**Wafer robot for the front end of a 300 mm chip tool**

**Who needs it**
Tool builders need an atmospheric SCARA robot to carry bare wafers between pods, an aligner and process ports. It works inside the tool's clean, interlocked front enclosure.

**The task**
- Three pods stand at 505 mm pitch. Seated wafer centres lie 500 mm in front of the centre of the hold-down bolts.
- The process ports lie opposite and the aligner at one end, no farther away.
- Transfer planes: 800 to 1,060 mm above the mounting face.
- Wafers are 300 x 0.775 mm and 128 g, in slots at 10 mm pitch. Whatever goes between two wafers: 3.5 mm thick at most.
- Hold the wafer at 0.5 g sideways.
- In a power cut, neither wafer nor arm may drop.
- Exchange a finished wafer for a new one at a port within 10 s.
- Repeatability at the wafer: ±0.2 mm.

**Room, mass, environment**
- The enclosure is 640 mm deep inside, with the bolts' centre midway. The folded arm must turn freely in it.
- Base and body: 400 mm wide and 430 mm deep at most.
- Mass: 65 kg at most.
- Air: ISO 14644-1 class 3.

**Interfaces**
- Four M8 hold-down bolts on 292 x 278 mm.
- House vacuum of -80 kPa by 6 mm tube; no compressed air.
- The existing controller stands apart and supplies 200 V servo power and 24 V. Its plugs are 6-way and 15-way at 6.35 mm and 48-pin at 2.54 mm, plus an M3 earth post.

**Business**
- 150 robots a year.
- Works cost: €15,000 at most, without the controller.
- We are a precision machine shop. Our lathes turn up to 200 mm diameter, our mills take plates of 600 x 400 mm, and two fitters assemble.

# The design

**Reaching the outer pods from a fixed base**

The outer pods set the arm. If the wafer centre sits 332 mm beyond the wrist, the wrist has to run along a line 505 mm to one side of the bolts' centre, from about 168 mm ahead of it to as far behind. My shoulder axis stands 8 mm off that centre, so the farthest wrist point is √(505² + 176²) = 535 mm away. I take 590 mm of wrist reach.

A short arm on a track would also get there, but the track must span the pods and I have 400 mm of width. The base stays fixed.

Two equal links of 295 mm reach 590 mm too. Folded, their elbow sweeps 295 mm plus about 55 mm of link end, which is 350 mm. The nearer wall is 312 mm from the axis, so that arm cannot turn. Three links of 177, 295 and 118 mm reach just as far and fold to 177 + 67 = 244 mm.

Because 177 + 118 = 295, the sideways offsets cancel if link 2 swings opposite to links 1 and 3. The wrist then runs straight through the shoulder axis, at 590 mm times the cosine of the reach angle.

A servo and gear in every joint would give more freedom, but they cost one more drive and put two motors and their cables out at the elbows. The cost aim settles it: one reach motor, and belts for the rest. A pulley of 68 teeth stands still on the turret, and link 1 carries its belt round it to 34 teeth at the elbow. Then come 39:39 in link 2 and 34:68 in link 3, which holds the wrist shaft's heading. The pulleys that place the wafer have zero-gap grooves. The standing pulley sits on a keyless locking bush, so the links can be lined up at any angle. Toothed idlers inside the belts set their tension without bending the cords backwards.

**Lifting everything from behind**

Both hands must serve every plane, with 5 mm below and above for pick and place. That is 270 mm, plus the 28.5 mm between the forks: 298.5 mm. I take a 340 mm stroke.

A central ram is the compact answer, but the turn actuator stands 124 mm off the axis and is 70 mm across. A tube round it would be over 300 mm across, and our lathes stop at 200. So the body rides on a rear column, a milled plate 350 mm wide and 25 mm thick with two size 20 rails. A channel mast and two ribs brace it.

I estimate 35 kg lifted with payload, or 343 N. The 150 W motor gives 0.48 N m. Through 2:1 belts and a 10 mm lead that makes 0.48 x 2 x 2π / 0.010 = 603 N, and I count on 520 N after losses. At full reach the overhang is roughly 120 N m on blocks 70.5 mm apart, so each of the four carries under 1 kN. The screw would run back under load, so the motor has a spring brake.

That brake acts through the lift belt, and if there were only one, its break would let the body fall. Two belts, each 6 mm wide, therefore run side by side on the same pulleys. Holding 343 N takes 343 x 0.010 / 2π = 0.55 N m at the screw. On the pulley's radius of 19.1 mm that is 29 N, which either belt has to bear alone.

**The shoulder**

One crossed roller bearing, 90 x 130 x 16, takes the arm's weight and tilt, which come to it through two ball bearings in the turret. The turret inside it carries the reach motor, a hollow 50:1 strain wave reducer and a post with a 16 mm bore, through which the arm's lines rise. At 160°/s the wrist reaches 0.59 x 2.79 = 1.6 m/s.

Turning covers 380°, more than a fixed stop allows. A pin on the turret therefore pushes a sliding dog against one of two urethane buffers.

**Holding and exchanging wafers**

Plain pads with a friction of 0.2 let go at 0.2 g. An edge gripper needs a moving plunger in the hand. House vacuum is there already. Each fork has two slots of 158 mm², so 2 x 158 x 0.08 = 25 N. At the same friction that resists 5 N sideways, against 0.128 x 4.9 = 0.63 N. Latching valves keep their state without power.

The forks are black, static-dissipative alumina, 2 mm thick plus 0.4 mm pads. Even if the two 12.5 mm prongs ran the whole free length, a wafer would bend them only about 0.3 mm. Aluminium, with a fifth of the stiffness, would give 1.5 mm.

With one hand, a port would wait while the arm visits a pod and comes back. I fit two hands on one axis. The upper one yaws on the wrist shaft, and the lower one turns on the upper one's hub. Vacuum reaches the lower hand through two PTFE seals on a hardened 440C track, so no line crosses that joint. The seals drag with an estimated 0.25 N m of the drive's 1.1.

**What our shop asks of the shapes**

At 150 a year I don't want to pay for casting patterns. Frame parts are 6061 plate, the largest 350 x 518 mm against our mills' 400 x 600, pocketed for mass, with corner radii that stock cutters leave. The links are 7075 tubs, milled from above and below and closed with lids. Flange, housing and turret are turned, the largest at 165 mm, with their bearing seats cut in one chucking where alignment matters. Pulleys are 7075, turned, grooved and hard anodised. Shafts are 303 stainless with ground journals, and ground spacers preload the bearing pairs. Covers are laser-cut 5052, and the connector box is polished 304. The forks are pressed, machined green, fired and lapped.

I buy motors, reducer, ball screw, rails, bearings, belts, valves, sensors and connectors.

**Putting it together**

1. Rails, lift drive and carriage go on the column, then column, mast and ribs on the base.
2. The turret is built on the bench and enters the body frame from below. The turn drive, its belt and the turn stop follow, and then the back plate.
3. The body is bolted between two gussets on the carriage.
4. Links go on from the shoulder upward, with the lines threaded and plugged together in link 2.
5. The lower hand is built as a leak-tested cartridge and joins the wrist. Forks and covers come last.

**Check against the brief**

- Pods, ports and aligner: met for reach, 590 mm against 535.
- Transfer planes: met. Both forks cover 776 to 1,088 mm; the task needs 795 to 1,065.
- Thickness between wafers: met, 2.4 mm.
- Hold at 0.5 g: met by calculation with an assumed friction of 0.2; to be tested.
- Power cut: not shown yet. The valves stay latched, but grip only while house vacuum lasts. Without it, friction holds the wafer to just 0.2 g. The buyer must say whether the vacuum is backed up; if not, a check valve and reservoir must be added. The brake has to hold 0.55 / 2 = 0.27 N m at the motor, through two belts, and its rating is still to be specified. All this is to be tested, also with either belt off. Both must be checked at every service, because the lift still runs when one has broken.
- Exchange in 10 s: to be tested. Four strokes of 1.1 s, two lifts of 0.5 s and a swing of 1 s make 6.4 s.
- Repeatability ±0.2 mm: to be tested.
- Folded arm in 640 mm: met for the links, 252 mm from the bolts' centre against 320. A hand with a wafer reaches 482 mm ahead of the wrist and its housing 94 mm to the side, so the controller must steer it as the arm turns. Those paths are to be tested.
- Base and body: met, 355 x 384 mm over the screw heads.
- Mass: estimated at 50 to 55 kg against 65; to be weighed.
- Class 3 air: to be tested. The drives of arm and body run behind covers, and a fan draws air in through the joints and blows it down below the wafers. The lift is open at its sides up to 353 mm, has slots for the gussets above that, and relies on wipers there.
- Interfaces: met. Hollow jacks with 9 mm bores take the M8 bolts on 292 x 278 mm, and the connector box has the vacuum union, the three sockets and the earth post.
- Cost: not costed. Quotes, machining times and the two fitters' hours for 150 a year must be added up before release. The single reach drive and the lack of casting tools serve it.

Some weak spots stay open. The lines from link 2 to the wrist twist 273° over 520 mm, or 525°/m, close to the 600°/m I think they bear. They are a wear part; a twisting test must confirm that limit and set their change interval before release. Changing the turn belt means parting the lines of the arm and of the reach motor and removing the back plate and the turn stop. A full-speed yaw crash puts about 27 N m on the wrist shaft, which is some 830 N in the 9 mm belt of link 3. That is far above such a belt's working load, so the yaw stop needs a softer buffer with more travel, or the belt must be stronger. Whether that belt jumps a tooth has to be tested.

design.py (build123d, millimetres) builds the pieces and their assembly, and ends with product, the parts list, where each made piece names the folder of its shop programs. Its other words: bodies: what moves as one, the first standing still; joins: how the copies of a body hold; joints: a tree, each at 0 in the pose drawn; holds_by: the pair that keeps a setting, or hand, or load; stops: copies that meet at the end of a range; couples: gears, screws, belts and cables; followers: pushed along until they touch; order: each copy with the way it comes from, and how far; show: about six seconds of the product at work; stands: false if it is held, hung or bolted down; mounted: what a wall, door or bench holds; pushed: stays until it is moved on; yearly: how many are made in a year; spec: the ratings, loads, sizes and flows of such a product; turn: leaves its place by turning; drives: what moves each axis; tools: tool points with their payload; unit: two parts of one bought reducer or screw; harnesses: wires and cables with their ends, holds and runs, cut to length. Part 1 of 8:

FILE: design.py
"""Atmospheric three-link wafer handling robot with two vacuum forks. The shoulder axis is x = y = 0; the lift stands near the foot of its stroke."""

import math
from functools import cache
from typing import NamedTuple

from build123d import *


CUT = Mode.SUBTRACT
UP, DOWN, RIGHT, LEFT, BACK, FRONT = (0, 0, 1), (0, 0, -1), (1, 0, 0), (-1, 0, 0), (0, 1, 0), (0, -1, 0)
SIDES = (1, -1)
FLIP = Rot(180, 0, 0)


class Link(NamedTuple):
    """A milled tub; its origin is on the near joint's axis at its underside, and +x points to the far joint."""
    length: float
    near_r: float
    far_r: float
    z: float
    height: float
    wall: float
    floor: float
    seam: float  # where the service lid meets the end lid
    lid_screws: tuple
    ring_r: float  # raised labyrinth ring under the next link
    belt_z: float
    idlers: tuple  # inside the belt, each pushes a strand outward


class Tensioner(NamedTuple):
    """A foot with a pillar for an idler; its screws and the idler's axle are (thread, length)."""
    foot_t: float
    screw: tuple
    axle: tuple


class Elbow(NamedTuple):
    """A fixed hollow post with a hub on two bearings; heights count from the underside of the link that carries the post."""
    link: Link
    upper: Link
    bearing: str
    bore: float
    duct_top: float  # wire duct under the post
    deck: float
    hub_foot: float
    flange_d: float
    spigot_d: float
    bolt_circle: float
    lid_circle: float  # the belt passes between the lugs of these screws and the flange


class Belt(NamedTuple):
    """An HTD belt between two pulleys."""
    pitch: int
    teeth: tuple
    centres: float
    width: float


class Pulley(NamedTuple):
    """A flanged pulley on a flat or a key; one pulley of a belt has a second flange screwed on."""
    pitch: int
    teeth: int
    width: float
    bore: float
    hub_d: float
    hub_h: float
    set_screw: tuple
    flange_circle: float = 0
    key: tuple = ()
    play: float = 0  # beside the belt's teeth


class Bearing(NamedTuple):
    """A rolling bearing; ring is the outside of its inner ring."""
    bore: float
    outside: float
    width: float
    ring: float


class SlottedNut(NamedTuple):
    """A round nut whose nose bears on the work."""
    d: float
    pitch: float
    outside: float
    high: float
    nose: float


class Journal(NamedTuple):
    """A ground seat on a shaft, between the heights of its free end and its shoulder."""
    d: float
    start: float
    shoulder: float

    @property
    def relief(self):
        """The height at which the wheel's run-out groove begins."""
        return self.shoulder + math.copysign(RELIEF_W, self.start - self.shoulder)


class Header(NamedTuple):
    """A JST header on a board, with the nets of its pins in turn."""
    family: str
    at: tuple
    angle: float
    nets: tuple


# Standard sizes
PITCH = {2: 0.4, 2.5: 0.45, 3: 0.5, 4: 0.7, 5: 0.8, 6: 1, 8: 1.25}
CLEARANCE = {2: 2.4, 2.5: 2.9, 3: 3.4, 4: 4.5, 5: 5.5, 6: 6.6, 8: 9}
HEADS = {  # across, high, key
    "Cap screw": {2: (3.8, 2, 1.5), 2.5: (4.5, 2.5, 2), 3: (5.5, 3, 2.5), 4: (7, 4, 3), 5: (8.5, 5, 4), 6: (10, 6, 5), 8: (13, 8, 6)},
    "Countersunk screw": {2: (4.48, 1.24, 1.3), 3: (6.72, 1.86, 2), 4: (8.96, 2.48, 2.5), 5: (11.2, 3.1, 3)},
    "Button screw": {3: (5.7, 1.65, 2)},
    "Pan screw": {3: (5.6, 2.4, 3), 4: (8, 3.1, 4.4)},
}
STANDARDS = {"Cap screw": "ISO4762", "Countersunk screw": "ISO10642", "Button screw": "ISO7380", "Pan screw": "ISO7045", "Set screw": "ISO4026"}
BEARING = {
    "6000": Bearing(10, 26, 8, 15.1), "7001": Bearing(12, 28, 8, 17.1), "6804": Bearing(20, 32, 7, 23.8), "6805": Bearing(25, 37, 7, 28.8),
    "6806": Bearing(30, 42, 7, 33.8), "6708": Bearing(40, 50, 6, 43.2), "6908": Bearing(40, 62, 12, 47), "9016": Bearing(90, 130, 16, 109),
}
# DIN 981 nuts; the noses of KM5 and KM8 are drawn no wider than the rings on which they bear
LOCKNUT = {"KM1": SlottedNut(12, 1, 22, 4, 17), "KM5": SlottedNut(25, 1.5, 38, 7, 28.5), "KM6": SlottedNut(30, 1.5, 45, 7, 38), "KM8": SlottedNut(40, 1.5, 58, 9, 46.5)}
YAW_NUT, WRIST_NUT, SLEEVE_NUT, PULLEY_NUT = SlottedNut(20, 1, 28, 4, 25), SlottedNut(25, 1, 33, 4, 30), SlottedNut(38, 1, 48, 4, 43), SlottedNut(22, 1, 30, 3, 27)
KEY_SMALL, KEY_HAND, KEY_LARGE, KEY_REACH, KEY_TURN = (2, 6, 1.2), (2, 12, 1.2), (3, 12, 1.8), (4, 14, 2.5), (5, 20, 3)  # DIN 6885, fitted without play: square, long, depth in the shaft
HTD = {3: (0.38, 0.9, 1.25, 1.2), 5: (0.57, 1.5, 2.05, 1.7)}  # pitch line over the tips, radius of the belt's teeth, groove depth, belt's back
GROOVE_PLAY = 0.1  # only on idlers and ahead of the ball screw and the reducer; every pulley that places the wafer has zero-gap grooves
EDGE, WIDE_EDGE, MOUTH_R = 0.5, 0.8, 1.5  # broken edges; rounded mouths of the liners that wires pass
PRESS, SLIP = 0.02, 0.02  # interference of pressed dowels; play of keyed hubs and of a dowel's other end
RING_PRESS = 0.01  # N7 seats in aluminium
NIP = 0.3  # a cap stands off its housing by this, so that its screws clamp the bearing's ring
SPIGOT_PLAY, TAIL_PLAY, COVER_GAP = 0.04, 0.03, 0.3  # off a spigot, off a shaft's end in its hub, and round a sheet cover
RELIEF_W, RELIEF_DEPTH = 1.5, 0.2  # groove at the shoulder of a ground seat
SERVO_SQUARE, SERVO_FLANGE, SERVO_PILOT, SERVO_CIRCLE, SERVO_SHAFT = 40, 6, 30, 46, (8, 25)
NUT_PLATE_T, NUT_PLATE_D, NUT_PLATE_BORE, NUT_PLATE_EAR, NUT_PLATE_GAP = 4, 28, 20, 10, 8
FLAT = 0.5  # depth of the flat under a set screw

# Base
BASE_HALF, BASE_FRONT, BASE_BACK, BASE_T, BASE_CORNER = 175, -160, 200, 20, 10
JACKS = [(s * 146, y) for y in (-131, 147) for s in SIDES]
JACK_THREAD, JACK_PITCH, JACK_BORE, JACK_AF, JACK_SHANK, JACK_HEAD, JACK_NUT = 14, 1, 9, 17, 36.5, 9.5, 8
EARTH_HOLE, EARTH_SPOT, EARTH_SPOT_DEPTH = (146, -69), 13, 0.3
RIB_X, RIB_T, RIB_TOP, RIB_NOSE, RIB_HEEL, RIB_RELIEF = 96, 12, 142.5, (34, 29.5), 56, 9
RIB_RELIEF_R = 3
BASE_POCKETS, BASE_POCKET_DEPTH = [(-82, 82, -146, 116), (110, 165, -55, 126), (-165, -110, -110, 126)], 13
BASE_POCKET_R, BASE_WEB, ROUGH_R = 11, 10, 10.5  # corners that a cutter of 20 leaves
COLUMN_FOOT_Y, FOOT_SINK, RIB_FOOT_Y, RIB_END_Z, RIB_END_GRIP = (192.5, 187.5), 7, (-135, -50, 35), (55, 125), 13
COLUMN_FOOT_X, MAST_FOOT_X, FOOT_GRIP = ((70, 100), (135, 160)), 93, BASE_T - FOOT_SINK
DOWELS, DOWEL = [(s * 115, COLUMN_FOOT_Y[0]) for s in SIDES], (6, 20)

# Column
COLUMN_TOP, COLUMN_FACE, COLUMN_CORNER, LID_T = 538, 175, 4, 6
RECESS_HALF, RAIL_SEAT = 121, 185
WELL_HALF, WELL_FLOOR, WELL_Z = 60, 195, (84, 500)
COLUMN_POCKETS, COLUMN_POCKET_X, COLUMN_POCKET_DEPTH = [(44, 195), (203, 354), (378, 522)], (127, 168), 13
WELL_COVER = (-WELL_HALF - 10, WELL_HALF + 10, 0, WELL_Z[1] + 10)  # its recess runs out at the foot
BELT_WINDOW = (-45, 45, 0, 45)  # both lift belts are checked and changed through it
MOTOR_WIRE_WAY, SENSOR_WIRE_WAY, SENSOR_WAY_DEPTH = (32, WELL_HALF), (-109, -96, 100, 245), 9
MAST_POCKET, MAST_SKIN = (-100, 100, 145, 505), 3
RAIL_SHOULDER, WELL_R, WELL_COVER_R, MAST_WAY_HALF, MAST_WAY_TOP = (6, 3), 10, 6, 55, 42
SPARE_HOLES = [(169, 278), (169, 81), (143.5, 111), (143.5, 103.5)]
MAST_HALF, MAST_FRONT, MAST_BACK, MAST_WEB, MAST_ROOM = 104, 113, 139, 6, 82
CABLE_COVER_X, CABLE_COVER_Z, CABLE_COVER_BEND, SHEET = 122, 353, 5, 1.5
CABLE_COVER_SCREWS = [(121, 533), (168, 533), (168, 411)]
STAY_T, STAY_LEG, STAY_FOOT, STAY_NOSE = 10, 13, 398, 118

# Lift
STROKE, STROKE_FOOT, LIMIT_LEAD, BRAKING_WAY = 340, -8, 1, 4
LIFT_LIMITS = (STROKE_FOOT - LIMIT_LEAD, STROKE_FOOT + STROKE + LIMIT_LEAD)  # the limit sensors trip
LIFT_ENDS = (LIFT_LIMITS[0] - BRAKING_WAY, LIFT_LIMITS[1] + BRAKING_WAY)  # the bumpers touch; they can give 7 before anything else does
RAIL_X, RAIL_W, RAIL_H, RAIL_L, RAIL_Z, RAIL_PITCH, RAIL_SINK = 80, 20, 18, 500, 36, 60, 8.5
RAIL_HOLES = [10 + RAIL_PITCH * k for k in range(9)]
BLOCK_W, BLOCK_L, BLOCK_H, BLOCK_HOLES, BLOCK_Z = 44, 69.8, 30, (32, 36), (88.5, 159)
GREASE_PORT, GREASE_THREAD, NIPPLE_BEND = (0.5 - BLOCK_W / 2, -23, 30.5), (4, 4), 67.5  # a port in the side of each end cap; the one without a nipple stays unpierced
CARRIAGE_BACK = RAIL_SEAT - BLOCK_H
CARRIAGE_Z, WING_T = (53, 194), 14
BRIDGE_HALF, BRIDGE_Y, BRIDGE_TOP, CHANNEL_HALF = 76, (124, 138), 160, 55
BRIDGE_WINDOW_Z, BRIDGE_R = (70, 116), 6
SCREW_X, SCREW_Y, SCREW_D, SCREW_LEAD = -22, 162, 16, 10
NUT_Z, NUT_D, NUT_L, NUT_FLANGE, NUT_CIRCLE = 109, 28, 57, (48, 40, 10), 38
NUT_BRACKET_HALF, NUT_BRACKET_H = 26, 38
FOOT_Z, FOOT_H, FOOT_HALF, FOOT_SHELF, THRUST_Z, THRUST_CAP_T, THRUST_CIRCLE = 46, 30, 28, 6, 54, 4, 38
THRUST_CAP, THRUST_BORE, MOTOR_SLOT, MOTOR_WAY = 38, 24, 2, SERVO_PILOT + 0.2  # a motor slides in its slots to tension its belt
HEAD_Z, HEAD_HALF, HEAD_SCREW_X, HEAD_SCREW_Z, HEAD_BEARING_Z, HEAD_BORE = 510, 52, 42, 526, 2, 20
HEAD_SEAT, HEAD_FLOAT = BEARING["6000"].outside + SLIP, 1.5  # the screw's top bearing slides in its seat, short of the floor by this
CIRCLIP, CIRCLIP_GROOVE, CIRCLIP_Z = (13.2, 1), (9.6, 1.1), HEAD_Z + HEAD_BEARING_Z + BEARING["6000"].width  # DIN 471 for a shaft of 10
LIFT_BELT, LIFT_PULLEY_Z, LIFT_KEY_Z, LIFT_MOTOR_L = Belt(3, (40, 20), 53, 6), 24, 39, 128
LIFT_BELT_Z = (10, 3.5)  # middles of the two belts over the pulleys' foot; if one breaks, the other still joins the screw to the brake
SCREW_PULLEY = Pulley(3, LIFT_BELT.teeth[0], 13.5, 10, 22, 7, (4, 6), 24, KEY_LARGE, GROOVE_PLAY)
LIFT_PINION = Pulley(3, LIFT_BELT.teeth[1], 13.5, 8, 18, 7, (3, 4), key=KEY_LARGE, play=GROOVE_PLAY)
BELT_FLANGE_T, BELT_FLANGE_OVER = 2, 3
BELT_DIP = (44, 2)  # across and deep: in the base, so that the belt passes flat under the screw's pulley when it is changed
BELT_GUARD_X, BELT_GUARD_Y, BELT_GUARD_H, BELT_GUARD_FOOT = (-46, 45), 139, 21.5, 12
BUMPER_D, BUMPER_Y, LOWER_BUMPER_X, UPPER_BUMPER_X = 16, 130, 68, 35
LIFT_SENSOR_X, FLAG_Z = -112, (151, 177)
LIFT_SENSOR_Z = (FLAG_Z[0] + LIFT_LIMITS[0], FLAG_Z[1] + LIMIT_LEAD, FLAG_Z[1] + LIFT_LIMITS[1])  # lower limit, home, upper limit
FLAG_T, FLAG_OUT, FLAG_FOOT = 2, 16, (8, 3, 31)  # foot: out from the blade, thick, high

# Gussets and cable guards; outlines are (y, z)
GUSSET_X, GUSSET_T, GUSSET_SCREW_Z = 108, 12, (81, 96, 163, 186)
GUSSET_ARC = [(-86, 330), (-56, 177.5), (32, 55)]
GUSSET_BACK = [(CARRIAGE_BACK, 55), (CARRIAGE_BACK, 105), (99, 105), (99, 155), (CARRIAGE_BACK, 155), (CARRIAGE_BACK, CARRIAGE_Z[1]), (99, CARRIAGE_Z[1]), (99, 255), (78, 276), (78, 330)]
GUSSET_WINDOWS = [[(-19, 161.5), (70, 230), (55, 270), (-55, 270)], [(-11, 144), (29, 92), (83, 92), (83, 222)]]
GUSSET_R, GUSSET_WINDOW_R, GUSSET_TOP_Y, GUSSET_TOP_Z = 6, 8, (-70, -25, 20, 58), 314
GUARD_T = 1
GUARD_ARC = [(-147, 190), (-90, 93), (40, 48)]
GUARD_BACK = [(100, 48), (100, 255), (79, 276), (79, 296), (-147, 296)]
GUARD_SCREWS = [(92, 185), (77, 80), (-70, 287)]

# Body
BODY_HALF, BODY_FRONT, BODY_BACK, BODY_CORNER, BODY_FOOT = 162, -179, 92, 22, 278
TOP_Z, TOP_T = 537, 10
TOP_POCKETS = [(-44, 44, -168, -88), (113, 152, -162, -58), (-152, -113, -162, -58)]
TOP_SKIN, GAUGE_ROOM, GAUGE_LEAD_HOLE = 4, 43, 28
FRAME_X, FRAME_T, FRAME_FOOT, FRAME_BACK, FLOOR_T = 102, 12, 285, 80, 5
FRAME_FRONT = BODY_FRONT + 2 * SHEET
FRAME_WINDOW, WINDOW_LAP = (-36, 58, 339, 485), 8
REST_PIN_Y = (-70, 72)  # the body hangs on the gussets' upper edges by these
GROMMET, GROMMET_Z = (11, 8), 475  # hole and bore
BACK_HALF, BACK_T, BACK_POCKET, BACK_SKIN, BACK_SCREW_X = 138, 10.5, (-88, 88, 296, 515), 3, (81, 130)
FRONT_COVER_HALF, FRONT_COVER_T, LAP_X, COVER_SCREW_Z, COVER_END_X = 107.5, 2, 94, (354, 507.5), 123
GRIP_Y, GRIP_L, GRIP_X, GRIP_Z, GRIP_END, GRIP_FLOOR = 2, 88, (114, 145), (499, 530), 10, 5
GAUGES, GAUGE_COVER, GAUGE_HOLE = [(s * 73.5, -117.5) for s in SIDES], (40, 46, 6.5), 36
FAN, FAN_AT, FAN_HOLES = (60, 25), (0, -140), 50
GRILLE_W, GRILLE_PITCH, GRILLE_LENGTHS = 5, 8, (26, 44, 52, 56, 52, 44, 26)
MANIFOLD_X, MANIFOLD_HALF, MANIFOLD_H, MANIFOLD_XY = (-16, 34), 32, 16, (-62, -100)
VALVE, VALVE_Y, VALVE_PORTS, PORT_Z, GAUGE_PORT_X, FILTER = (36, 10, 28), (-9, 9), (0, 6, -6), 6.5, 23, (10, 30)  # ports: supply, fork, vent
SUPPLY_WAY, OUTLET_WAY, VALVE_WAY, VALVE_BASE_H = 4.2, 3.2, 2.2, 12
EARTH_LUG_T, EARTH_WASHER, BODY_EARTH_XY, EARTH_PITCH = 0.8, (8, 4.3, 0.5), (46, -140), 16
BOARD_T, BOARD_SPACER, BOARD_CORNER, BOARD_HOLE = 1.6, 8, 2, 3.2
JUNCTION_BOARD, JUNCTION_HOLES, JUNCTION_YZ = (102, 100), (92, 90), (-121, 415)
INTERFACE_BOARD, INTERFACE_HOLES, INTERFACE_XY = (140, 90), (130, 80), (0, 15)

# Signals: each encoder talks on one RS-485 pair, and the drives in the two hand actuators share one; valve commands and sensor outputs are 24 V
ENCODER = {axis: ("+5V", "GND", f"{axis}_DP", f"{axis}_DN") for axis in ("LIFT", "TURN", "REACH")}
SCREENED = {axis: (*nets, "SHIELD") for axis, nets in ENCODER.items()}  # the screen's drain wire joins the encoder's case to a plated mounting hole of the board, and so to the earthed frame
HAND_NETS = ("HAND_24V", "HAND_0V", "HAND_DP", "HAND_DN")  # the controller's stop circuit switches this supply
VALVE_NETS = [("+24V", f"GRIP{n}_COIL", f"VENT{n}_COIL") for n in (1, 2)]
GAUGE_NETS = [("+24V", "GND", f"HELD{n}") for n in (1, 2)]
LIFT_SENSOR_NETS = [("+24V", "GND", net) for net in ("LIMIT_LOW", "LIFT_HOME", "LIMIT_HIGH")]
BODY_SIGNALS = (*ENCODER["TURN"][2:], *ENCODER["REACH"][2:], *HAND_NETS[2:], *[f"{net}{n}" for n in (1, 2) for net in ("GRIP", "VENT", "HELD")])
LOOP_NETS = ("+24V", "GND", "+5V", "GND", *HAND_NETS[:2], *BODY_SIGNALS)
INTERFACE_HEADERS = {
    "controller": Header("PHD", (-35, -14), 0, ("+24V_IN", "GND", "+24V_IN", "GND", "HAND_24V_IN", "HAND_0V", *BODY_SIGNALS, *ENCODER["LIFT"][2:], *[nets[2] for nets in LIFT_SENSOR_NETS], "GND")),
    "loop": Header("PHD", (-38, 18), 0, LOOP_NETS),
    "lift encoder": Header("PH", (26, 18), 0, SCREENED["LIFT"]),
    "lift sensors": Header("PH", (-8, 18), 0, sum(LIFT_SENSOR_NETS, ())),
}
JUNCTION_HEADERS = {
    "loop": Header("PHD", (15, 24), 0, LOOP_NETS),
    "turn encoder": Header("PH", (-14, -38), 0, ENCODER["TURN"]),
    "reach encoder": Header("PH", (42, 4), 90, SCREENED["REACH"]),
    "hands": Header("XH", (42, -18), 90, HAND_NETS),
    "valves": Header("XH", (14, -38), 0, sum(VALVE_NETS, ())),
    "gauges": Header("PH", (-32, 8), 0, sum(GAUGE_NETS, ())),
    "fan": Header("XH", (-32, -38), 0, ("+24V", "GND")),
}

# Shoulder
FLANGE_D, FLANGE_T, FLANGE_BORE, FLANGE_CIRCLE = 165, 9, 116, 144
NECK_D, NECK_H = 124, 6.5

# Turret with the turn and reach drives
SLEW_Z, SLEW_HOUSING_D, SLEW_HOUSING_H, CLAMP_RING, CLAMP_CIRCLE = 521, 156, 22, (104, 57, 6), 77
TURN_BELT, TURN_PULLEY_TOP = Belt(5, (80, 32), 124, 12), 512
TURN_PINION = Pulley(5, TURN_BELT.teeth[1], 14, 16, 36, 9, (4, 8), 32, KEY_TURN)
TURN_BRACKET_Z, TURN_BRACKET_T, TURN_BRACKET_W, TURN_KEY_Z = 484, 10, 84, 15
TURN_GEAR, TURN_PILOT, TURN_HOLES = (72, 10, 70, 48), 56, 60  # flange square and thick, body across and long
BELL_D, BELL_BORE, REACH_BEARING_Z = 112, 92, (492, 525)
REACH_BORE, REACH_FLANGE, REACH_TOP, REACH_CIRCLE, REACH_COLLAR, REACH_TAIL, REACH_END = 29, (78, 11), 560, 62, 46, 37, 464
REDUCER_Z, REDUCER_FLANGE, REDUCER_CIRCLE, REDUCER_OUT, REDUCER_OUT_CIRCLE, REDUCER_IN = 425, (110, 12), 102, (85, 25), 77, 38
BELL_FOOT = REDUCER_Z + REDUCER_FLANGE[1]
COUPLING_Z, COUPLING_T, COUPLING_HUB = BELL_FOOT + REDUCER_OUT[1], 5, (64, 19)
COUPLING_PILOT, COUPLING_SLIT = (50, 2.5), 1  # the pilot centres it on the reducer; its slit hub squeezes the reach shaft's tail
PINCH_SCREW, PINCH_WINDOW = (-25, 10, (COUPLING_T + COUPLING_SLIT + COUPLING_HUB[1]) / 2), 11  # under the head of the hub's screw; its way in through the turret's bell
TURRET_FLOOR_Z, TURRET_FLOOR_T, TURRET_FLOOR_D, BELT_WAY_HALF = 388, 8, 150, 26
REACH_BELT, REACH_PULLEY_TOP, SERVO_L = Belt(3, (60, 30), 52, 9), 414.5, 82
INPUT_PULLEY = Pulley(3, REACH_BELT.teeth[0], 10, REDUCER_IN, 50, 7, (4, 6), 48, play=GROOVE_PLAY)
REACH_PINION, REACH_PINION_KEY_Z = Pulley(3, REACH_BELT.teeth[1], 10, 8, 18, 7, (3, 4), key=KEY_LARGE, play=GROOVE_PLAY), 15
REACH_OVERRUN, BUFFER_R, BUFFER_PIN, BUFFER = 3, 48, (8, 24), (14, 10)  # a sleeved pin under link 1 meets a rim on the clamp ring, so far past each end of the stroke
STOP_RIM = (45, 18)  # inner radius, top
SUN_POST_D, SUN_POST_BORE, SUN_PILOT, SUN_FOOT, SUN_CIRCLE, SUN_HUB_H = 27, 16, 28, (52, 6), 40, 26
LOCKING_BUSH = (42, 20, 8)  # outside, long, screws; it holds the sun pulley without play, at whatever angle lines the links up

# Turn stop: a pin in the turret slides a dog along a rod as far as one of two buffers, which allows more than a whole turn
TURN_HALF, TURN_OVERRUN, STRIKE_PIN, STRIKE_Z = 190, 1, (12, 28), 475
DOG_ROD, DOG_ROD_Y, DOG_ROD_Z, DOG_PLAY = (10, 191), 67, 454, (0.06, 0.3)  # play on the rod, and before the bracket's wall, which keeps the dog upright
DOG_L, DOG_Y, DOG_Z, DOG_PEG, DOG_PEG_Y = 26, (-9.5, 12), (-17, 13), (12, 26), 64  # across and up from the rod; peg: across, top
TURN_BUFFER = (25, 32)
DOG_FLOOR, DOG_BRACKET_Z, DOG_SCREW_Y, DOG_SCREW_Z = -18, (-23, DOG_PEG[1]), 71, (13, -15)
DOG_WALL, DOG_WALL_HALF, DOG_ROOM_R, DOG_HEEL_T = (15.5, 19.5), BACK_POCKET[1] - 1, 5.5, 6  # the wall stands in the back plate's pocket, clear of a squeezed buffer

# Arm; links 1 and 3 together are as long as link 2, so that the wrist runs on a straight line
LINK_1 = Link(177, 67.5, 67, 563.5, 64.5, 4.5, 8, 104, (26, 97), 63, 38, ((72, 36.5), (94, -33)))
LINK_2 = Link(295, 58, 55, 635.5, 53, 4, 7, 240, (26, 218), 53, 32, ((65, 31.5), (90, -32.5)))
LINK_3 = Link(LINK_2.length - LINK_1.length, 50.5, 45, 694.5, 39, 4, 5, 72, (21,), 43, 18, ((45, 23),))
LINKS = (LINK_1, LINK_2, LINK_3)
LINK_1_ANGLE, LINK_2_ANGLE, UPPER_HAND_ANGLE, LOWER_HAND_ANGLE = 174.8, 36.4, 233, 267
STRETCHED = (LINK_2_ANGLE - LINK_1_ANGLE) / 2  # the reach joint's value at which the three links lie in line
TRAVEL_LINE = LINK_1_ANGLE + STRETCHED
REACH_RANGE = (STRETCHED - REACH_OVERRUN, STRETCHED + 180 + REACH_OVERRUN)
RIM, LINK_LID_T, LID_GAP, LID_INSET, RING_H, RING_R, LUG_R, POCKET_R = 1.5, 2.5, 0.1, 6.5, 3.5, 2, 5, 8.5
LID_CORNER = 7
ELBOW_1 = Elbow(LINK_1, LINK_2, "6806", 22, 14, 19, 25, 72, 48, 60, 104)
ELBOW_2 = Elbow(LINK_2, LINK_3, "6805", 18, 14, 19, 25, 66, 43, 55, 88)
POST_FOOT, POST_SPIGOT_H, POST_CIRCLE, HUB_FLANGE_T, DECK_L = (56, 5), 3, 45, 12, 70
DUCT_L, DUCT_R, DUCT_CAP_R, DUCT_CAP_T = 34, 30, 41, 2
DECK_SLOT = (60, 20)  # centred on the deck's edge, it lets the lines run down into the duct in one wide sweep
ARM_BELTS = {LINK_1: Belt(5, (68, 34), LINK_1.length, 25), LINK_2: Belt(5, (39, 39), LINK_2.length, 12), LINK_3: Belt(3, (34, 68), LINK_3.length, 9)}
ARM_PULLEY_W, ELBOW_PULLEY_HUB_H, ARM_PULLEY_HUB_D, PULLEY_WASHER_T = {LINK_1: 26, LINK_2: 14}, 16, 56, 2
ELBOW_2_PULLEY = Pulley(3, ARM_BELTS[LINK_3].teeth[0], 10, 23, 0, 0, (), key=KEY_SMALL)
TENSIONERS = {LINK_1: Tensioner(8, (4, 14), (6, 40)), LINK_2: Tensioner(8, (4, 14), (6, 25)), LINK_3: Tensioner(4, (3, 8), (5, 16))}
IDLER_TEETH, IDLER_CORE_WALL, TENSIONER_W, TENSIONER_SCREWS, TENSIONER_SLOT = 20, 2.5, 16, (24, 40), 7
WIRE_GUIDE_X, WIRE_GUIDE_FOOT, WIRE_GUIDE_SCREW_Y, WIRE_EYE = 64, (8, 38, 3.5), 14.5, (14, 19, 12)  # eye: bore, outside, height
LINER_WALL, LINER_L, LINER_RIM, LINER_PRESS = 0.8, 5, 1.5, 0.08  # in both mouths of each hollow shaft
HOSE_UNION, HOSE_UNION_PITCH, HOSE_UNION_XY, ARM_PLUG = (20, 17, 8.5), 10, (158, 37), (158, 21, 5)  # the arm's lines part on the floor of link 2

# Wrist shaft, from the underside of link 3
WRIST_BORE, WRIST_FOOT, WRIST_BEARING_Z, WRIST_SEAT, WRIST_POCKET_R, WRIST_CIRCLE, WRIST_FLOOR = 15, 13, (25, 35), 28, 35.5, 79, 2.5
WRIST_PILOT = 2 * (LINK_3.far_r - RIM) - 1
WRIST_WIRE_WAY, WRIST_WAY_BACK, WRIST_NUT_ROOM, YAW_NUT_ROOM = (66, 26), 20, 42, 49
WRIST_FLARE = (20, 23)  # across and deep, behind the liner, where the lines turn up into the shaft

# Hands; +x points along the fork
LOWER_Z, LOWER_H, LOWER_LID_T, LOWER_LID_X = 739, 25.5, 1.5, 32
LOWER_POCKET = (38, 86, 20)  # from, to, half width
UPPER_Z, UPPER_H, UPPER_LID_T, UPPER_R, UPPER_WALL = 767.5, 47.5, 2, 44.5, 3
HAND_HALF, HAND_FRONT, HAND_CORNER, HAND_SCREW_Y = 31, 91, 3, 25.5
WING_HALF, WING_END = 35, -94
CAN_Y, CAN_D, CAN_H, CAN_BORE, CAN_DEPTH, CAN_CIRCLE = -62, 62, 101, 52, 98, 57
UPPER_LID_SCREWS = [(86, 26), (86, -26), (30, -88), (-30, -88), (-38.5, 0)]
LOWER_LID_SCREWS = [(61, s * HAND_SCREW_Y) for s in SIDES]
BRACKET_X, BRACKET_T, JAW_X, JAW_H, FORK_SEAT = (48, 153), 10.5, 118.5, 23.5, 14.5
GALLERY_Z, GALLERY_D, LONG_GALLERY_D, BARB_X, FORK_PORT_X, FORK_SCREW_Y = 5, 2.5, 4.2, 78, 136, 15
FORK_PLAY, GUIDE_SCREW_X, GUIDE_SCREW_Y = 0.2, (131, 147), -28
FORK_ROOT, FORK_STEP, FORK_WAIST, FORK_SHOULDER, FORK_TIP = 122, 171, 228, 308, 355
FORK_NECK, FORK_HALF, FORK_GAP, WAFER_X = 24.5, 53, 40.5, 332
FORK_T, FORK_ROOT_T, PAD_H, PAD, SUCTION = 2, 4, 0.4, (41, 9), (36, 4.5)
CHANNEL_W, CHANNEL_TOP, STRIP_W, STRIP_T = 3, 1.2, 7, 0.5
BOND_LINE = 0.1  # epoxy round the strip; it cures with strip and fork face down on a lapped plate, so that they lie flush
FORK_SEAL, FORK_SEAL_SEAT, CROTCH_X = (4, 1), (6.2, 0.8), 208  # O-ring and its recess
FORK_BLEND, SUCTION_FLOOR, SUCTION_PORT, CLAMP_NOTCH = 30, 1.7, 2, (7, 13)

# Inside the wrist housing, from its underside
BELLY_T, BELLY_HOLE, DECK_Z, BELT_ROOM_R, PINION_HOLE, BARB_HOLE = 2, 61.5, (12.5, 17.5), (32.5, 14), 23, 10
BELLY_SCREW_R = 38.5
BELLY_SCREWS, BELLY_CAP_SCREWS = [p for s in SIDES for p in (polar(BELLY_SCREW_R, 61 * s - 90), (s * 22, -84))], [polar(BELLY_SCREW_R, a) for a in (35, 90, 145)]
BARB_RELIEF, SWAP_NECK_D = (9, 1.5), 60  # in the deck, under the corners of the sleeve's barb; the neck's shoulder carries the swap belt while the hand is slid on
SLEEVE_FOOT, SLEEVE_PILOT, SLEEVE_FLANGE, SLEEVE_CIRCLE = -27.5, 43, (58, 7), 50
SLEEVE_TOP = DECK_Z[1] + SLEEVE_FLANGE[1]
SWAP_BEARING_Z, SWAP_TEETH_Z, YAW_TEETH_Z, YAW_HUB_H = (-23.5, 4.5), 3, 25.5, 7
UNION_Z, UNION_R, UNION_BORE, UNION_GROOVE, UNION_GALLERY, UNION_WAY = -9.5, 18, 45.2, (47.9, 2.4), 47.5, 2.05  # open glands for spring-energised PTFE seals of 1/16 inch section
TRACK_D, TRACK_BORE, TRACK_Z, GLAND_RING_T = 45, BEARING["6708"].bore + SPIGOT_PLAY, (SWAP_BEARING_Z[0] + BEARING["6708"].width, SWAP_BEARING_Z[1]), 3
TRACK_SEAL, TRACK_GROOVE, TRACK_SEAL_INSET, TRACK_GALLERY_W = (40, 1), (41.6, 1.4), 4, 8.4  # O-ring and its groove
UNION_SEALS = [z + s * (GLAND_RING_T + UNION_GROOVE[1] / 2) for z, s in zip(TRACK_Z, SIDES)]
UNION_SEAL_W, UNION_PORT, SEAL_LEAD_IN = 2.1, (1.5, 2.3), 30  # the port's drill and countersink; angle of the cone over which the seals go on
UNION_SEAL_FREE, SLEEVE_NUT_RELIEF = 1.75, (38.5, 1)  # over the free lips; counterbore that clears the run-out of the sleeve's thread
ACTUATOR_X, ACTUATOR, ACTUATOR_SHAFT, ACTUATOR_CIRCLE, ACTUATOR_PILOT = 12.5, (22, 88), (6, 19.5), 17, 12
HAND_BELT = Belt(3, (60, 20), math.hypot(ACTUATOR_X, CAN_Y), 6)
HAND_PINION, HAND_KEY_Z = Pulley(3, HAND_BELT.teeth[1], 7.5, ACTUATOR_SHAFT[0], 14, 4.5, (3, 3), key=KEY_HAND), 12.5
MOUNT_T, MOUNT_LEG, MOUNT_SCREWS = 4, 18, [(s * 5.5, -18) for s in SIDES]
MOUNT_SEAT = 1  # raised under the swap actuator, whose shaft ends flush with its pinion and clear of the belly

# Yaw stop: a dog's peg runs in a groove of the yaw pulley, whose ends push it aside until the buffer under its tail meets the end of a well
YAW_HALF, YAW_OVERRUN, YAW_GROOVE = 180, 1, (10, 2.5, 3.5)  # groove: wide, web between its ends, deep
YAW_DOG_R, YAW_DOG_ANGLE, YAW_DOG_Z, YAW_DOG_L, YAW_DOG_TAIL, YAW_DOG_W, YAW_DOG_T = 40, 16.5, 28.5, 22, 17, 12, 11.2
YAW_PEG, YAW_DOG_NOSE, YAW_DOG_STEP, YAW_DOG_BOSS = 6, 7, (7.5, 6), (32.5, 56, 5)  # step: from the pivot, high; boss: from, to, inner side
YAW_BUFFER, YAW_BUFFER_PIN, YAW_WELL_W, YAW_WELL_WALL = (16, 9), (6, 20), 17.5, 3.5  # 900 N/mm: it stops the laden hands from full speed, 1.8 J, within 2 and with 1.8 kN
DOG_PIVOT, DOG_PIVOT_SINK = (6.5, 16, 9.5), 4  # shoulder across and long, thread long; the shoulder's foot stands in a close seat
WAVE_WASHER = (12, 7.4, 0.5, 1.1)  # DIN 137 A: outside, bore, thick, free height

# Connector box; places on its front are (x, z)
BOX_HALF, BOX_FRONT, BOX_TOP, BOX_T, BOX_FOOT, BOX_LIP, BOX_WING, BOX_SCREW_X = 87, -86, 110, 1.2, 12, 14, 40, 74
BLANK_XZ, VACUUM_XZ, EARTH_XZ = (-49.5, 80), (-20, 80), (19.5, 52)
SIGNAL_XZ, SIGNAL_FLANGE, SIGNAL_HOLE, LATCH_X, LATCH = (-35.5, 50.5), (82, 12, 0.8), (66, 10), 36.5, (5, 8.5, 1.5)
POWER_SOCKETS, POWER_PITCH = {6: ((33.5, 79.5), 3, 2), 15: ((71.5, 69), 3, 5)}, 6.35
POWER_KEY, POWER_KEY_NOTCH = (3.5, 2), (12, 3.5)
UNION_THREAD, LOOP_SOCKET_THREAD, CLINCH_HOLE, CLINCH_H = 12, 20, 4.2, 1.5
EARTH_POST_AF, EARTH_POST_L, EARTH_POST_STUD = 4.5, 12, 8

# Cable loops
LOOP_BODY_X, LOOP_BODY_Y, LOOP_COLUMN = 136, (-106, -118), (147, 157)
LOOP_WAY, LOOP_LENGTH, LOOP_PARTING = [(147, 152, 243), (146, 123, 145), (143, 44, 90), (139, -54, 125), (136, -99, 204)], 665, 32
LOOP_CLAMP_Z, LOOP_SHELF_Z = (308, 384), (430, 485)  # on the body, on the column
POWER_CABLE_D, SIGNAL_CABLE_D, SUPPLY_HOSE_D, HOSE_BORE = 17, 12, 6, {6: 4, 4: 2.5, 3: 2}
CLAMP_W, CLAMP_H, CLAMP_BORE, CLAMP_CAP, CLAMP_SCREW = 37, 14, POWER_CABLE_D - 0.5, 14, 14.5  # it squeezes the power cable's jacket
HOSE_NOTCH, HOSE_BOSS_D, HOSE_BOSS_BLEND = SUPPLY_HOSE_D + 0.2, 17, 3.2  # the hose lies beside the cable, unsqueezed
HOSE_NOTCH_X = (POWER_CABLE_D + HOSE_NOTCH) / 2
BUSH_D = CLAMP_BORE + 1  # the clamp squeezes the bush on to the signal cable
ARM_HOSE, BARB_BORE = 3, 1.4  # through the hollow joints
TIE_MOUNT, FITTING_L = (10, 13, 6.5), 16
POWER_TIE_X, TIE_PITCH, CORNER_TIE_X, CORNER_TIE_Z = 114, 133, 84, 27
COLUMN_TIES = {  # x, z and the way of the lines, which pass under the rails and rise clear of their blocks
    "column corner": (CORNER_TIE_X, CORNER_TIE_Z, RIGHT), "signal corner": (-CORNER_TIE_X, CORNER_TIE_Z, LEFT),
    **{f"column {name}": (POWER_TIE_X, 56 + TIE_PITCH * k, UP) for k, name in enumerate(("foot", "low", "high", "top"))},
    **{f"signal {name}": (LIFT_SENSOR_X, z, UP) for name, z in (("foot", 70), ("middle", 280), ("top", 445))},
}
FRAME_TIES = {"power": (-76, 345), "power top": (-90, 420), "supply": (-48, 325), "supply top": (-52, 410)}  # y, z
SHELF_T, SHELF_FLANGE, SHELF_HALF, SHELF_RIM, SHELF_SCREW_Y, SHELF_SCREW_Z = 2, 22, 16, 11, 10, 16
BODY_STANDOFF, COLUMN_STANDOFF = LOOP_BODY_X - GUSSET_X, COLUMN_FACE - LOOP_COLUMN[1]
BODY_UNION, COLUMN_UNION = (BODY_STANDOFF, 27), (COLUMN_STANDOFF + 29, 0)


def polar(r, angle):
    return r * math.cos(math.radians(angle)), r * math.sin(math.radians(angle))


def corner_angle(a, b, opposite):
    """Between the sides a and b of a triangle."""
    return math.degrees(math.acos((a ** 2 + b ** 2 - opposite ** 2) / (2 * a * b)))


def circle_of(d, count, z, start=0):
    return [(*polar(d / 2, start + 360 * k / count), z) for k in range(count)]


def grid_of(dx, dy, z):
    return [(i * dx / 2, j * dy / 2, z) for i in SIDES for j in SIDES]


def half_width(link, x):
    return link.near_r + (link.far_r - link.near_r) * x / link.length


def lid_points(link):
    return [(x, s * round(half_width(link, x) - LID_INSET, 1)) for x in link.lid_screws for s in SIDES]


def end_lid_points(elbow):
    return [polar(elbow.lid_circle / 2, a) for a in (0, 100, -100)]


def rise(elbow):
    return elbow.upper.z - elbow.link.z


def hub_top(elbow):
    return rise(elbow) + elbow.upper.floor


def post_key_z(elbow):
    return hub_top(elbow) + ELBOW_PULLEY_HUB_H / 2


def idler_w(link):
    return ARM_BELTS[link].width + 2


def pillar_h(link):
    return link.belt_z - idler_w(link) / 2 - link.floor


def on_box(xz):
    """A place on the connector box's front, with +z outward and +y up."""
    return Pos(xz[0], BOX_FRONT, xz[1]) * Rot(90, 0, 0)


# Places
HOME = Pos(0, 0, 0)
DOWEL_AT = [Pos(*xy, BASE_T - DOWEL[1] / 2) for xy in DOWELS]
RIB_AT = [Pos(s * RIB_X, 0, 0) for s in SIDES]
COLUMN_AT, MAST_AT, COLUMN_LID_AT = Pos(0, COLUMN_FACE, 0), Pos(0, MAST_FRONT, 0), Pos(0, 0, COLUMN_TOP)
CABLE_COVER_AT, SERVICE_COVER_AT = Pos(0, 0, CABLE_COVER_Z), Pos(0, BASE_BACK, 0)
STAY_X = BASE_HALF - SHEET - STAY_T / 2
STAY_AT = [Pos(s * STAY_X, 0, COLUMN_TOP) for s in SIDES]
RAIL_AT = [Pos(s * RAIL_X, RAIL_SEAT, RAIL_Z) for s in SIDES]
BLOCK_AT = [Pos(s * RAIL_X, RAIL_SEAT, z) * Rot(0, 90 - 90 * s, 0) for s in SIDES for z in BLOCK_Z]  # grease ports inward
GREASE_PORT_AT = [Location(Plane((*GREASE_PORT[:2], s * GREASE_PORT[2]), x_dir=BACK, z_dir=LEFT)) for s in SIDES]
NIPPLE_AT = [at * GREASE_PORT_AT[k] for at, k in zip(BLOCK_AT, (0, 0, 0, 1))]  # the left two lie below and above the nut bracket
CARRIAGE_AT = Pos(0, CARRIAGE_BACK, 0)
SCREW_AT = Pos(SCREW_X, SCREW_Y, 0)
NUT_AT, NUT_BRACKET_AT = SCREW_AT * Pos(0, 0, NUT_Z), SCREW_AT * Pos(0, 0, NUT_Z + NUT_FLANGE[2])
FOOT_AT, THRUST_CAP_AT, HEAD_AT = SCREW_AT * Pos(0, 0, FOOT_Z), SCREW_AT * Pos(0, 0, FOOT_Z + FOOT_H), Pos(0, SCREW_Y, HEAD_Z)
LIFT_MOTOR_AT = FOOT_AT * Pos(LIFT_BELT.centres, 0, FOOT_SHELF) * FLIP
SCREW_PULLEY_AT, LIFT_PINION_AT = SCREW_AT * Pos(0, 0, LIFT_PULLEY_Z), SCREW_AT * Pos(LIFT_BELT.centres, 0, LIFT_PULLEY_Z)
LIFT_SENSOR_AT = [Pos(LIFT_SENSOR_X, RAIL_SEAT, z) * Rot(90, 0, 0) for z in LIFT_SENSOR_Z]
BELT_GUARD_AT = Pos(0, BELT_GUARD_Y, BASE_T)
FLAG_AT = Pos(LIFT_SENSOR_X, CARRIAGE_BACK, 0)
GUSSET_AT = [Pos(s * (GUSSET_X + GUSSET_T / 2), 0, 0) for s in SIDES]
GUARD_AT = [Pos(s * (GUSSET_X + GUSSET_T + GUARD_T / 2), 0, 0) for s in SIDES]
FRAME_AT = [Pos(s * FRAME_X, 0, 0) for s in SIDES]
BACK_AT, FLOOR_AT, TOP_AT, COVER_AT = Pos(0, FRAME_BACK, 0), Pos(0, 0, FRAME_FOOT - FLOOR_T), Pos(0, 0, TOP_Z), Pos(0, 0, BODY_FOOT)
WINDOW_COVER_AT = [Pos(s * (GUSSET_X + GUARD_T / 2), 0, 0) for s in SIDES]
GROMMET_Y = (LOOP_BODY_Y[0], LOOP_BODY_Y[0] + BODY_UNION[1])
GROMMET_AT = [Pos(s * FRAME_X, y, GROMMET_Z) * Rot(0, 90, 0) for s in SIDES for y in GROMMET_Y]
FRONT_COVER_AT = Pos(0, BODY_FRONT + SHEET, BODY_FOOT)
GRIP_AT = [Pos(0, GRIP_Y, TOP_Z) * Rot(0, 0, a) for a in (0, 180)]
GAUGE_AT = [Pos(x, y, TOP_Z + TOP_T) for x, y in GAUGES]
FAN_PLACE, MANIFOLD_AT = Pos(*FAN_AT, FRAME_FOOT), Pos(*MANIFOLD_XY, FRAME_FOOT) * Rot(0, 0, 90)
VALVE_AT = [MANIFOLD_AT * Pos(0, y, MANIFOLD_H) for y in VALVE_Y]
SUPPLY_AT = MANIFOLD_AT * Pos(0, -MANIFOLD_HALF, PORT_Z) * Rot(90, 0, 0)
OUTLET_AT = [MANIFOLD_AT * Pos(MANIFOLD_X[1], y, PORT_Z) * Rot(0, 90, 0) for y in VALVE_Y]
GAUGE_PORT_AT = [MANIFOLD_AT * Pos(GAUGE_PORT_X, y, MANIFOLD_H) for y in VALVE_Y]
VENT_AT = [MANIFOLD_AT * Pos(MANIFOLD_X[0], y, PORT_Z) * Rot(0, -90, 0) for y in VALVE_Y]
JUNCTION_AT = Location(Plane((FRAME_T / 2 + BOARD_SPACER - FRAME_X, *JUNCTION_YZ), x_dir=BACK, z_dir=RIGHT))
INTERFACE_AT = Pos(*INTERFACE_XY, BASE_T + BOARD_SPACER)
SPACER_AT = [at * Pos(p) for at, holes in ((JUNCTION_AT, JUNCTION_HOLES), (INTERFACE_AT, INTERFACE_HOLES)) for p in grid_of(*holes, -BOARD_SPACER)]
FLANGE_AT = Pos(0, 0, TOP_Z + TOP_T)
TURN_AT = Pos(0, -TURN_BELT.centres, TURN_BRACKET_Z)
TURN_PINION_AT = Pos(0, -TURN_BELT.centres, TURN_PULLEY_TOP) * FLIP
TURRET_AT, TURRET_FLOOR_AT, REDUCER_AT = Pos(0, 0, BELL_FOOT), Pos(0, 0, TURRET_FLOOR_Z), Pos(0, 0, REDUCER_Z)
COUPLING_AT, REACH_SHAFT_AT = Pos(0, 0, COUPLING_Z), Pos(0, 0, REACH_END)
REACH_KEY_Z = REACH_END + 8.5
BUFFER_AT = Pos(*polar(BUFFER_R, LINK_1_ANGLE), LINK_1.z - NECK_H - BUFFER[1])
STOP_RIM_ENDS = [LINK_1_ANGLE + end - s * math.degrees(math.asin(BUFFER[0] / 2 / BUFFER_R)) for end, s in zip(REACH_RANGE, SIDES)]
STRIKE_PIN_AT = Pos(0, -BELL_BORE / 2, STRIKE_Z) * Rot(90, 0, 0)
DOG_AT = Pos(0, DOG_ROD_Y, DOG_ROD_Z)
PAST_DOG = math.radians(TURN_HALF + TURN_OVERRUN - 180)
DOG_TRAVEL = DOG_PEG_Y * math.tan(PAST_DOG) + (STRIKE_PIN[0] + DOG_PEG[0]) / 2 / math.cos(PAST_DOG)
DOG_ROOM = round(DOG_TRAVEL + DOG_L / 2 + TURN_BUFFER[1], 1)  # from the middle to each cheek of the bracket
TURN_BUFFER_AT = [DOG_AT * Pos(s * DOG_ROOM, 0, 0) * Rot(0, -90 * s, 0) for s in SIDES]
REST_PIN_AT = [Pos(s * (FRAME_X - FRAME_T / 2), y, GUSSET_ARC[0][1] + DOWEL[0] / 2) * Rot(0, 90 * s, 0) for s in SIDES for y in REST_PIN_Y]
REACH_MOTOR_AT = Pos(REACH_BELT.centres, 0, TURRET_FLOOR_Z)
SERVO_HOLES = circle_of(SERVO_CIRCLE, 2, -SERVO_FLANGE, 45)

NUT_PLATE_AT = [LIFT_MOTOR_AT * Pos(0, 0, FOOT_SHELF), REACH_MOTOR_AT * Pos(0, 0, TURRET_FLOOR_T)]
INPUT_PULLEY_AT, REACH_PINION_AT = Pos(0, 0, REACH_PULLEY_TOP) * FLIP, Pos(REACH_BELT.centres, 0, REACH_PULLEY_TOP) * FLIP
LINK_AT = {LINK_1: Pos(0, 0, LINK_1.z) * Rot(0, 0, LINK_1_ANGLE)}
LINK_AT[LINK_2] = LINK_AT[LINK_1] * Pos(LINK_1.length, 0, rise(ELBOW_1)) * Rot(0, 0, LINK_2_ANGLE - LINK_1_ANGLE)
LINK_AT[LINK_3] = LINK_AT[LINK_2] * Pos(LINK_2.length, 0, rise(ELBOW_2)) * Rot(0, 0, LINK_1_ANGLE - LINK_2_ANGLE)
END_AT = {link: LINK_AT[link] * Pos(link.length, 0, 0) for link in LINKS}
LID_AT = {link: LINK_AT[link] * Pos(0, 0, link.height) for link in LINKS}
END_LID_AT = {link: END_AT[link] * Pos(0, 0, link.height) for link in LINKS}
FLOOR_TOP_AT = {link: LINK_AT[link] * Pos(0, 0, link.floor) for link in LINKS}
TENSIONER_AT = {link: [FLOOR_TOP_AT[link] * Pos(x, y) * Rot(0, 0, 180 * (y < 0)) for x, y in link.idlers] for link in LINKS}
IDLER_AT = {link: [at * Pos(0, 0, pillar_h(link)) for at in TENSIONER_AT[link]] for link in LINKS}
ELBOW_2_PULLEY_AT = END_AT[LINK_2] * Pos(0, 0, rise(ELBOW_2) + LINK_3.belt_z + ELBOW_2_PULLEY.width / 2) * FLIP
WIRE_GUIDE_AT = FLOOR_TOP_AT[LINK_3] * Pos(WIRE_GUIDE_X, 0, 0)
HOSE_UNION_AT, ARM_PLUG_AT = (FLOOR_TOP_AT[LINK_2] * Pos(p) for p in (HOSE_UNION_XY, ARM_PLUG))
WRIST_AT = END_AT[LINK_3]
UPPER_RISE = UPPER_Z - LINK_3.z
WRIST_KEY_Z = (WRIST_BEARING_Z[0] - 4, UPPER_RISE + SLEEVE_TOP + YAW_HUB_H / 2)
LOWER_AT = WRIST_AT * Pos(0, 0, LOWER_Z - LINK_3.z) * Rot(0, 0, LOWER_HAND_ANGLE - LINK_1_ANGLE)
UPPER_AT = WRIST_AT * Pos(0, 0, UPPER_RISE) * Rot(0, 0, UPPER_HAND_ANGLE - LINK_1_ANGLE)
HAND_AT = [LOWER_AT, UPPER_AT]
FORK_AT = [at * Pos(0, 0, FORK_SEAT) for at in HAND_AT]
FORK_CLAMP_AT = [at * Pos(0, 0, FORK_ROOT_T) for at in FORK_AT]
LOWER_LID_AT, UPPER_LID_AT, CAN_AT = LOWER_AT * Pos(0, 0, LOWER_H), UPPER_AT * Pos(0, 0, UPPER_H), UPPER_AT * Pos(0, CAN_Y, UPPER_H)
YAW_PULLEY_AT = WRIST_AT * Pos(0, 0, UPPER_RISE + SLEEVE_TOP)
YAW_DOG_AT = UPPER_AT * Rot(0, 0, YAW_DOG_ANGLE + 180) * Pos(-YAW_DOG_R, 0, YAW_DOG_Z)  # its +x points to the wrist's axis
DOG_PIVOT_AT, YAW_BUFFER_AT = YAW_DOG_AT * Pos(0, 0, -DOG_PIVOT_SINK), YAW_DOG_AT * Pos(-YAW_DOG_TAIL, 0, -YAW_BUFFER[1] - 0.5)
YAW_GROOVE_R, YAW_WEB_ANGLE = (YAW_NUT_ROOM - YAW_GROOVE[0]) / 2, UPPER_HAND_ANGLE - LINK_1_ANGLE + YAW_DOG_ANGLE + 180
YAW_GROOVE_END = math.degrees(math.asin(sum(YAW_GROOVE[:2]) / 2 / YAW_GROOVE_R))  # from the middle of the web to the centre of each round end
YAW_GROOVE_FROM_DOG = Vector(YAW_DOG_R, 0) - Vector(polar(YAW_GROOVE_R, 180 - YAW_HALF - YAW_OVERRUN - YAW_GROOVE_END))
YAW_DOG_SWING = YAW_GROOVE_FROM_DOG.get_angle(Vector(RIGHT)) - corner_angle(YAW_GROOVE_FROM_DOG.length, YAW_DOG_L, (YAW_GROOVE[0] - YAW_PEG) / 2)
YAW_TAIL_SWUNG = polar(YAW_DOG_TAIL, YAW_DOG_SWING)
YAW_WELL_XY, YAW_WELL_L = polar(YAW_DOG_R + YAW_TAIL_SWUNG[0], YAW_DOG_ANGLE), round(YAW_BUFFER[0] + 2 * YAW_TAIL_SWUNG[1], 1)
MOUNT_AT = [UPPER_AT * Pos(s * ACTUATOR_X, CAN_Y, DECK_Z[1]) for s in SIDES]  # swap, yaw
ACTUATOR_AT = [at * Pos(0, 0, raised + MOUNT_T) * FLIP for at, raised in zip(MOUNT_AT, (MOUNT_SEAT, MOUNT_LEG))]
HAND_PINION_AT = [UPPER_AT * Pos(ACTUATOR_X, CAN_Y, SWAP_TEETH_Z), UPPER_AT * Pos(-ACTUATOR_X, CAN_Y, YAW_TEETH_Z + HAND_PINION.width) * FLIP]
BARB_AT = [
    LOWER_AT * Pos(LOWER_POCKET[0], 0, UPPER_Z - LOWER_Z + UNION_Z) * Rot(0, 90, 0),
    UPPER_AT * Pos(SLEEVE_FLANGE[0] / 2 - 1, 0, SLEEVE_TOP - 4.5) * Rot(0, 90, 0),
    UPPER_AT * Pos(BARB_X, 0, BRACKET_T),
]
LATCH_AT = [on_box(SIGNAL_XZ) * Pos(s * LATCH_X, 0, 0) for s in SIDES]
PANEL_LUG_AT = on_box(EARTH_XZ) * FLIP * Pos(0, 0, BOX_T + CLINCH_H)
BOX_AT, BOX_LID_AT = Pos(0, BOX_FRONT, BASE_T), Pos(0, BOX_FRONT, BOX_TOP)
LOOP_BODY_AT = [Pos(s * GUSSET_X, y, 0) * Rot(0, 0, 90 - 90 * s) for s, y in zip(SIDES, LOOP_BODY_Y)]  # +x points away from the mounting face
LOOP_COLUMN_AT = [Pos(s * LOOP_COLUMN[0], COLUMN_FACE, 0) * Rot(0, 0, -90) for s in SIDES]
BODY_CLAMP_AT = [at * Pos(BODY_STANDOFF, 0, LOOP_CLAMP_Z[0]) for at in LOOP_BODY_AT]
COLUMN_CLAMP_AT = [at * Pos(COLUMN_STANDOFF, 0, LOOP_CLAMP_Z[1]) for at in LOOP_COLUMN_AT]
BODY_SHELF_AT = [at * Pos(0, 0, LOOP_SHELF_Z[0]) for at in LOOP_BODY_AT]
COLUMN_SHELF_AT = [at * Pos(0, 0, LOOP_SHELF_Z[1]) for at in LOOP_COLUMN_AT]
POWER_LOOP_AT, SIGNAL_LOOP_AT = ([body * Pos(BODY_STANDOFF, 0, 0) * FLIP, column * Pos(COLUMN_STANDOFF, 0, 0) * FLIP] for body, column in zip(BODY_SHELF_AT, COLUMN_SHELF_AT))
LOOP_UNION_AT = [BODY_SHELF_AT[0] * Pos(BODY_UNION) * FLIP, COLUMN_SHELF_AT[0] * Pos(COLUMN_UNION) * FLIP]


class Fixing(NamedTuple):
    """A set of like screws. Each seat lies under a head, with +z out of the work; grip is the way from there to the tapped piece, sink the depth of the counterbore."""
    kind: str
    d: float
    length: float
    grip: float
    body: str
    seats: list
    sink: float = 0

    @property
    def piece(self):
        return f"{self.kind} M{self.d:g}x{self.length:g}"


class Bearings(NamedTuple):
    """Like bearings on one axis, with the bodies that carry their rings."""
    size: str
    inner: str
    outer: str
    seats: list

    @property
    def piece(self):
        return f"Bearing {self.size}"
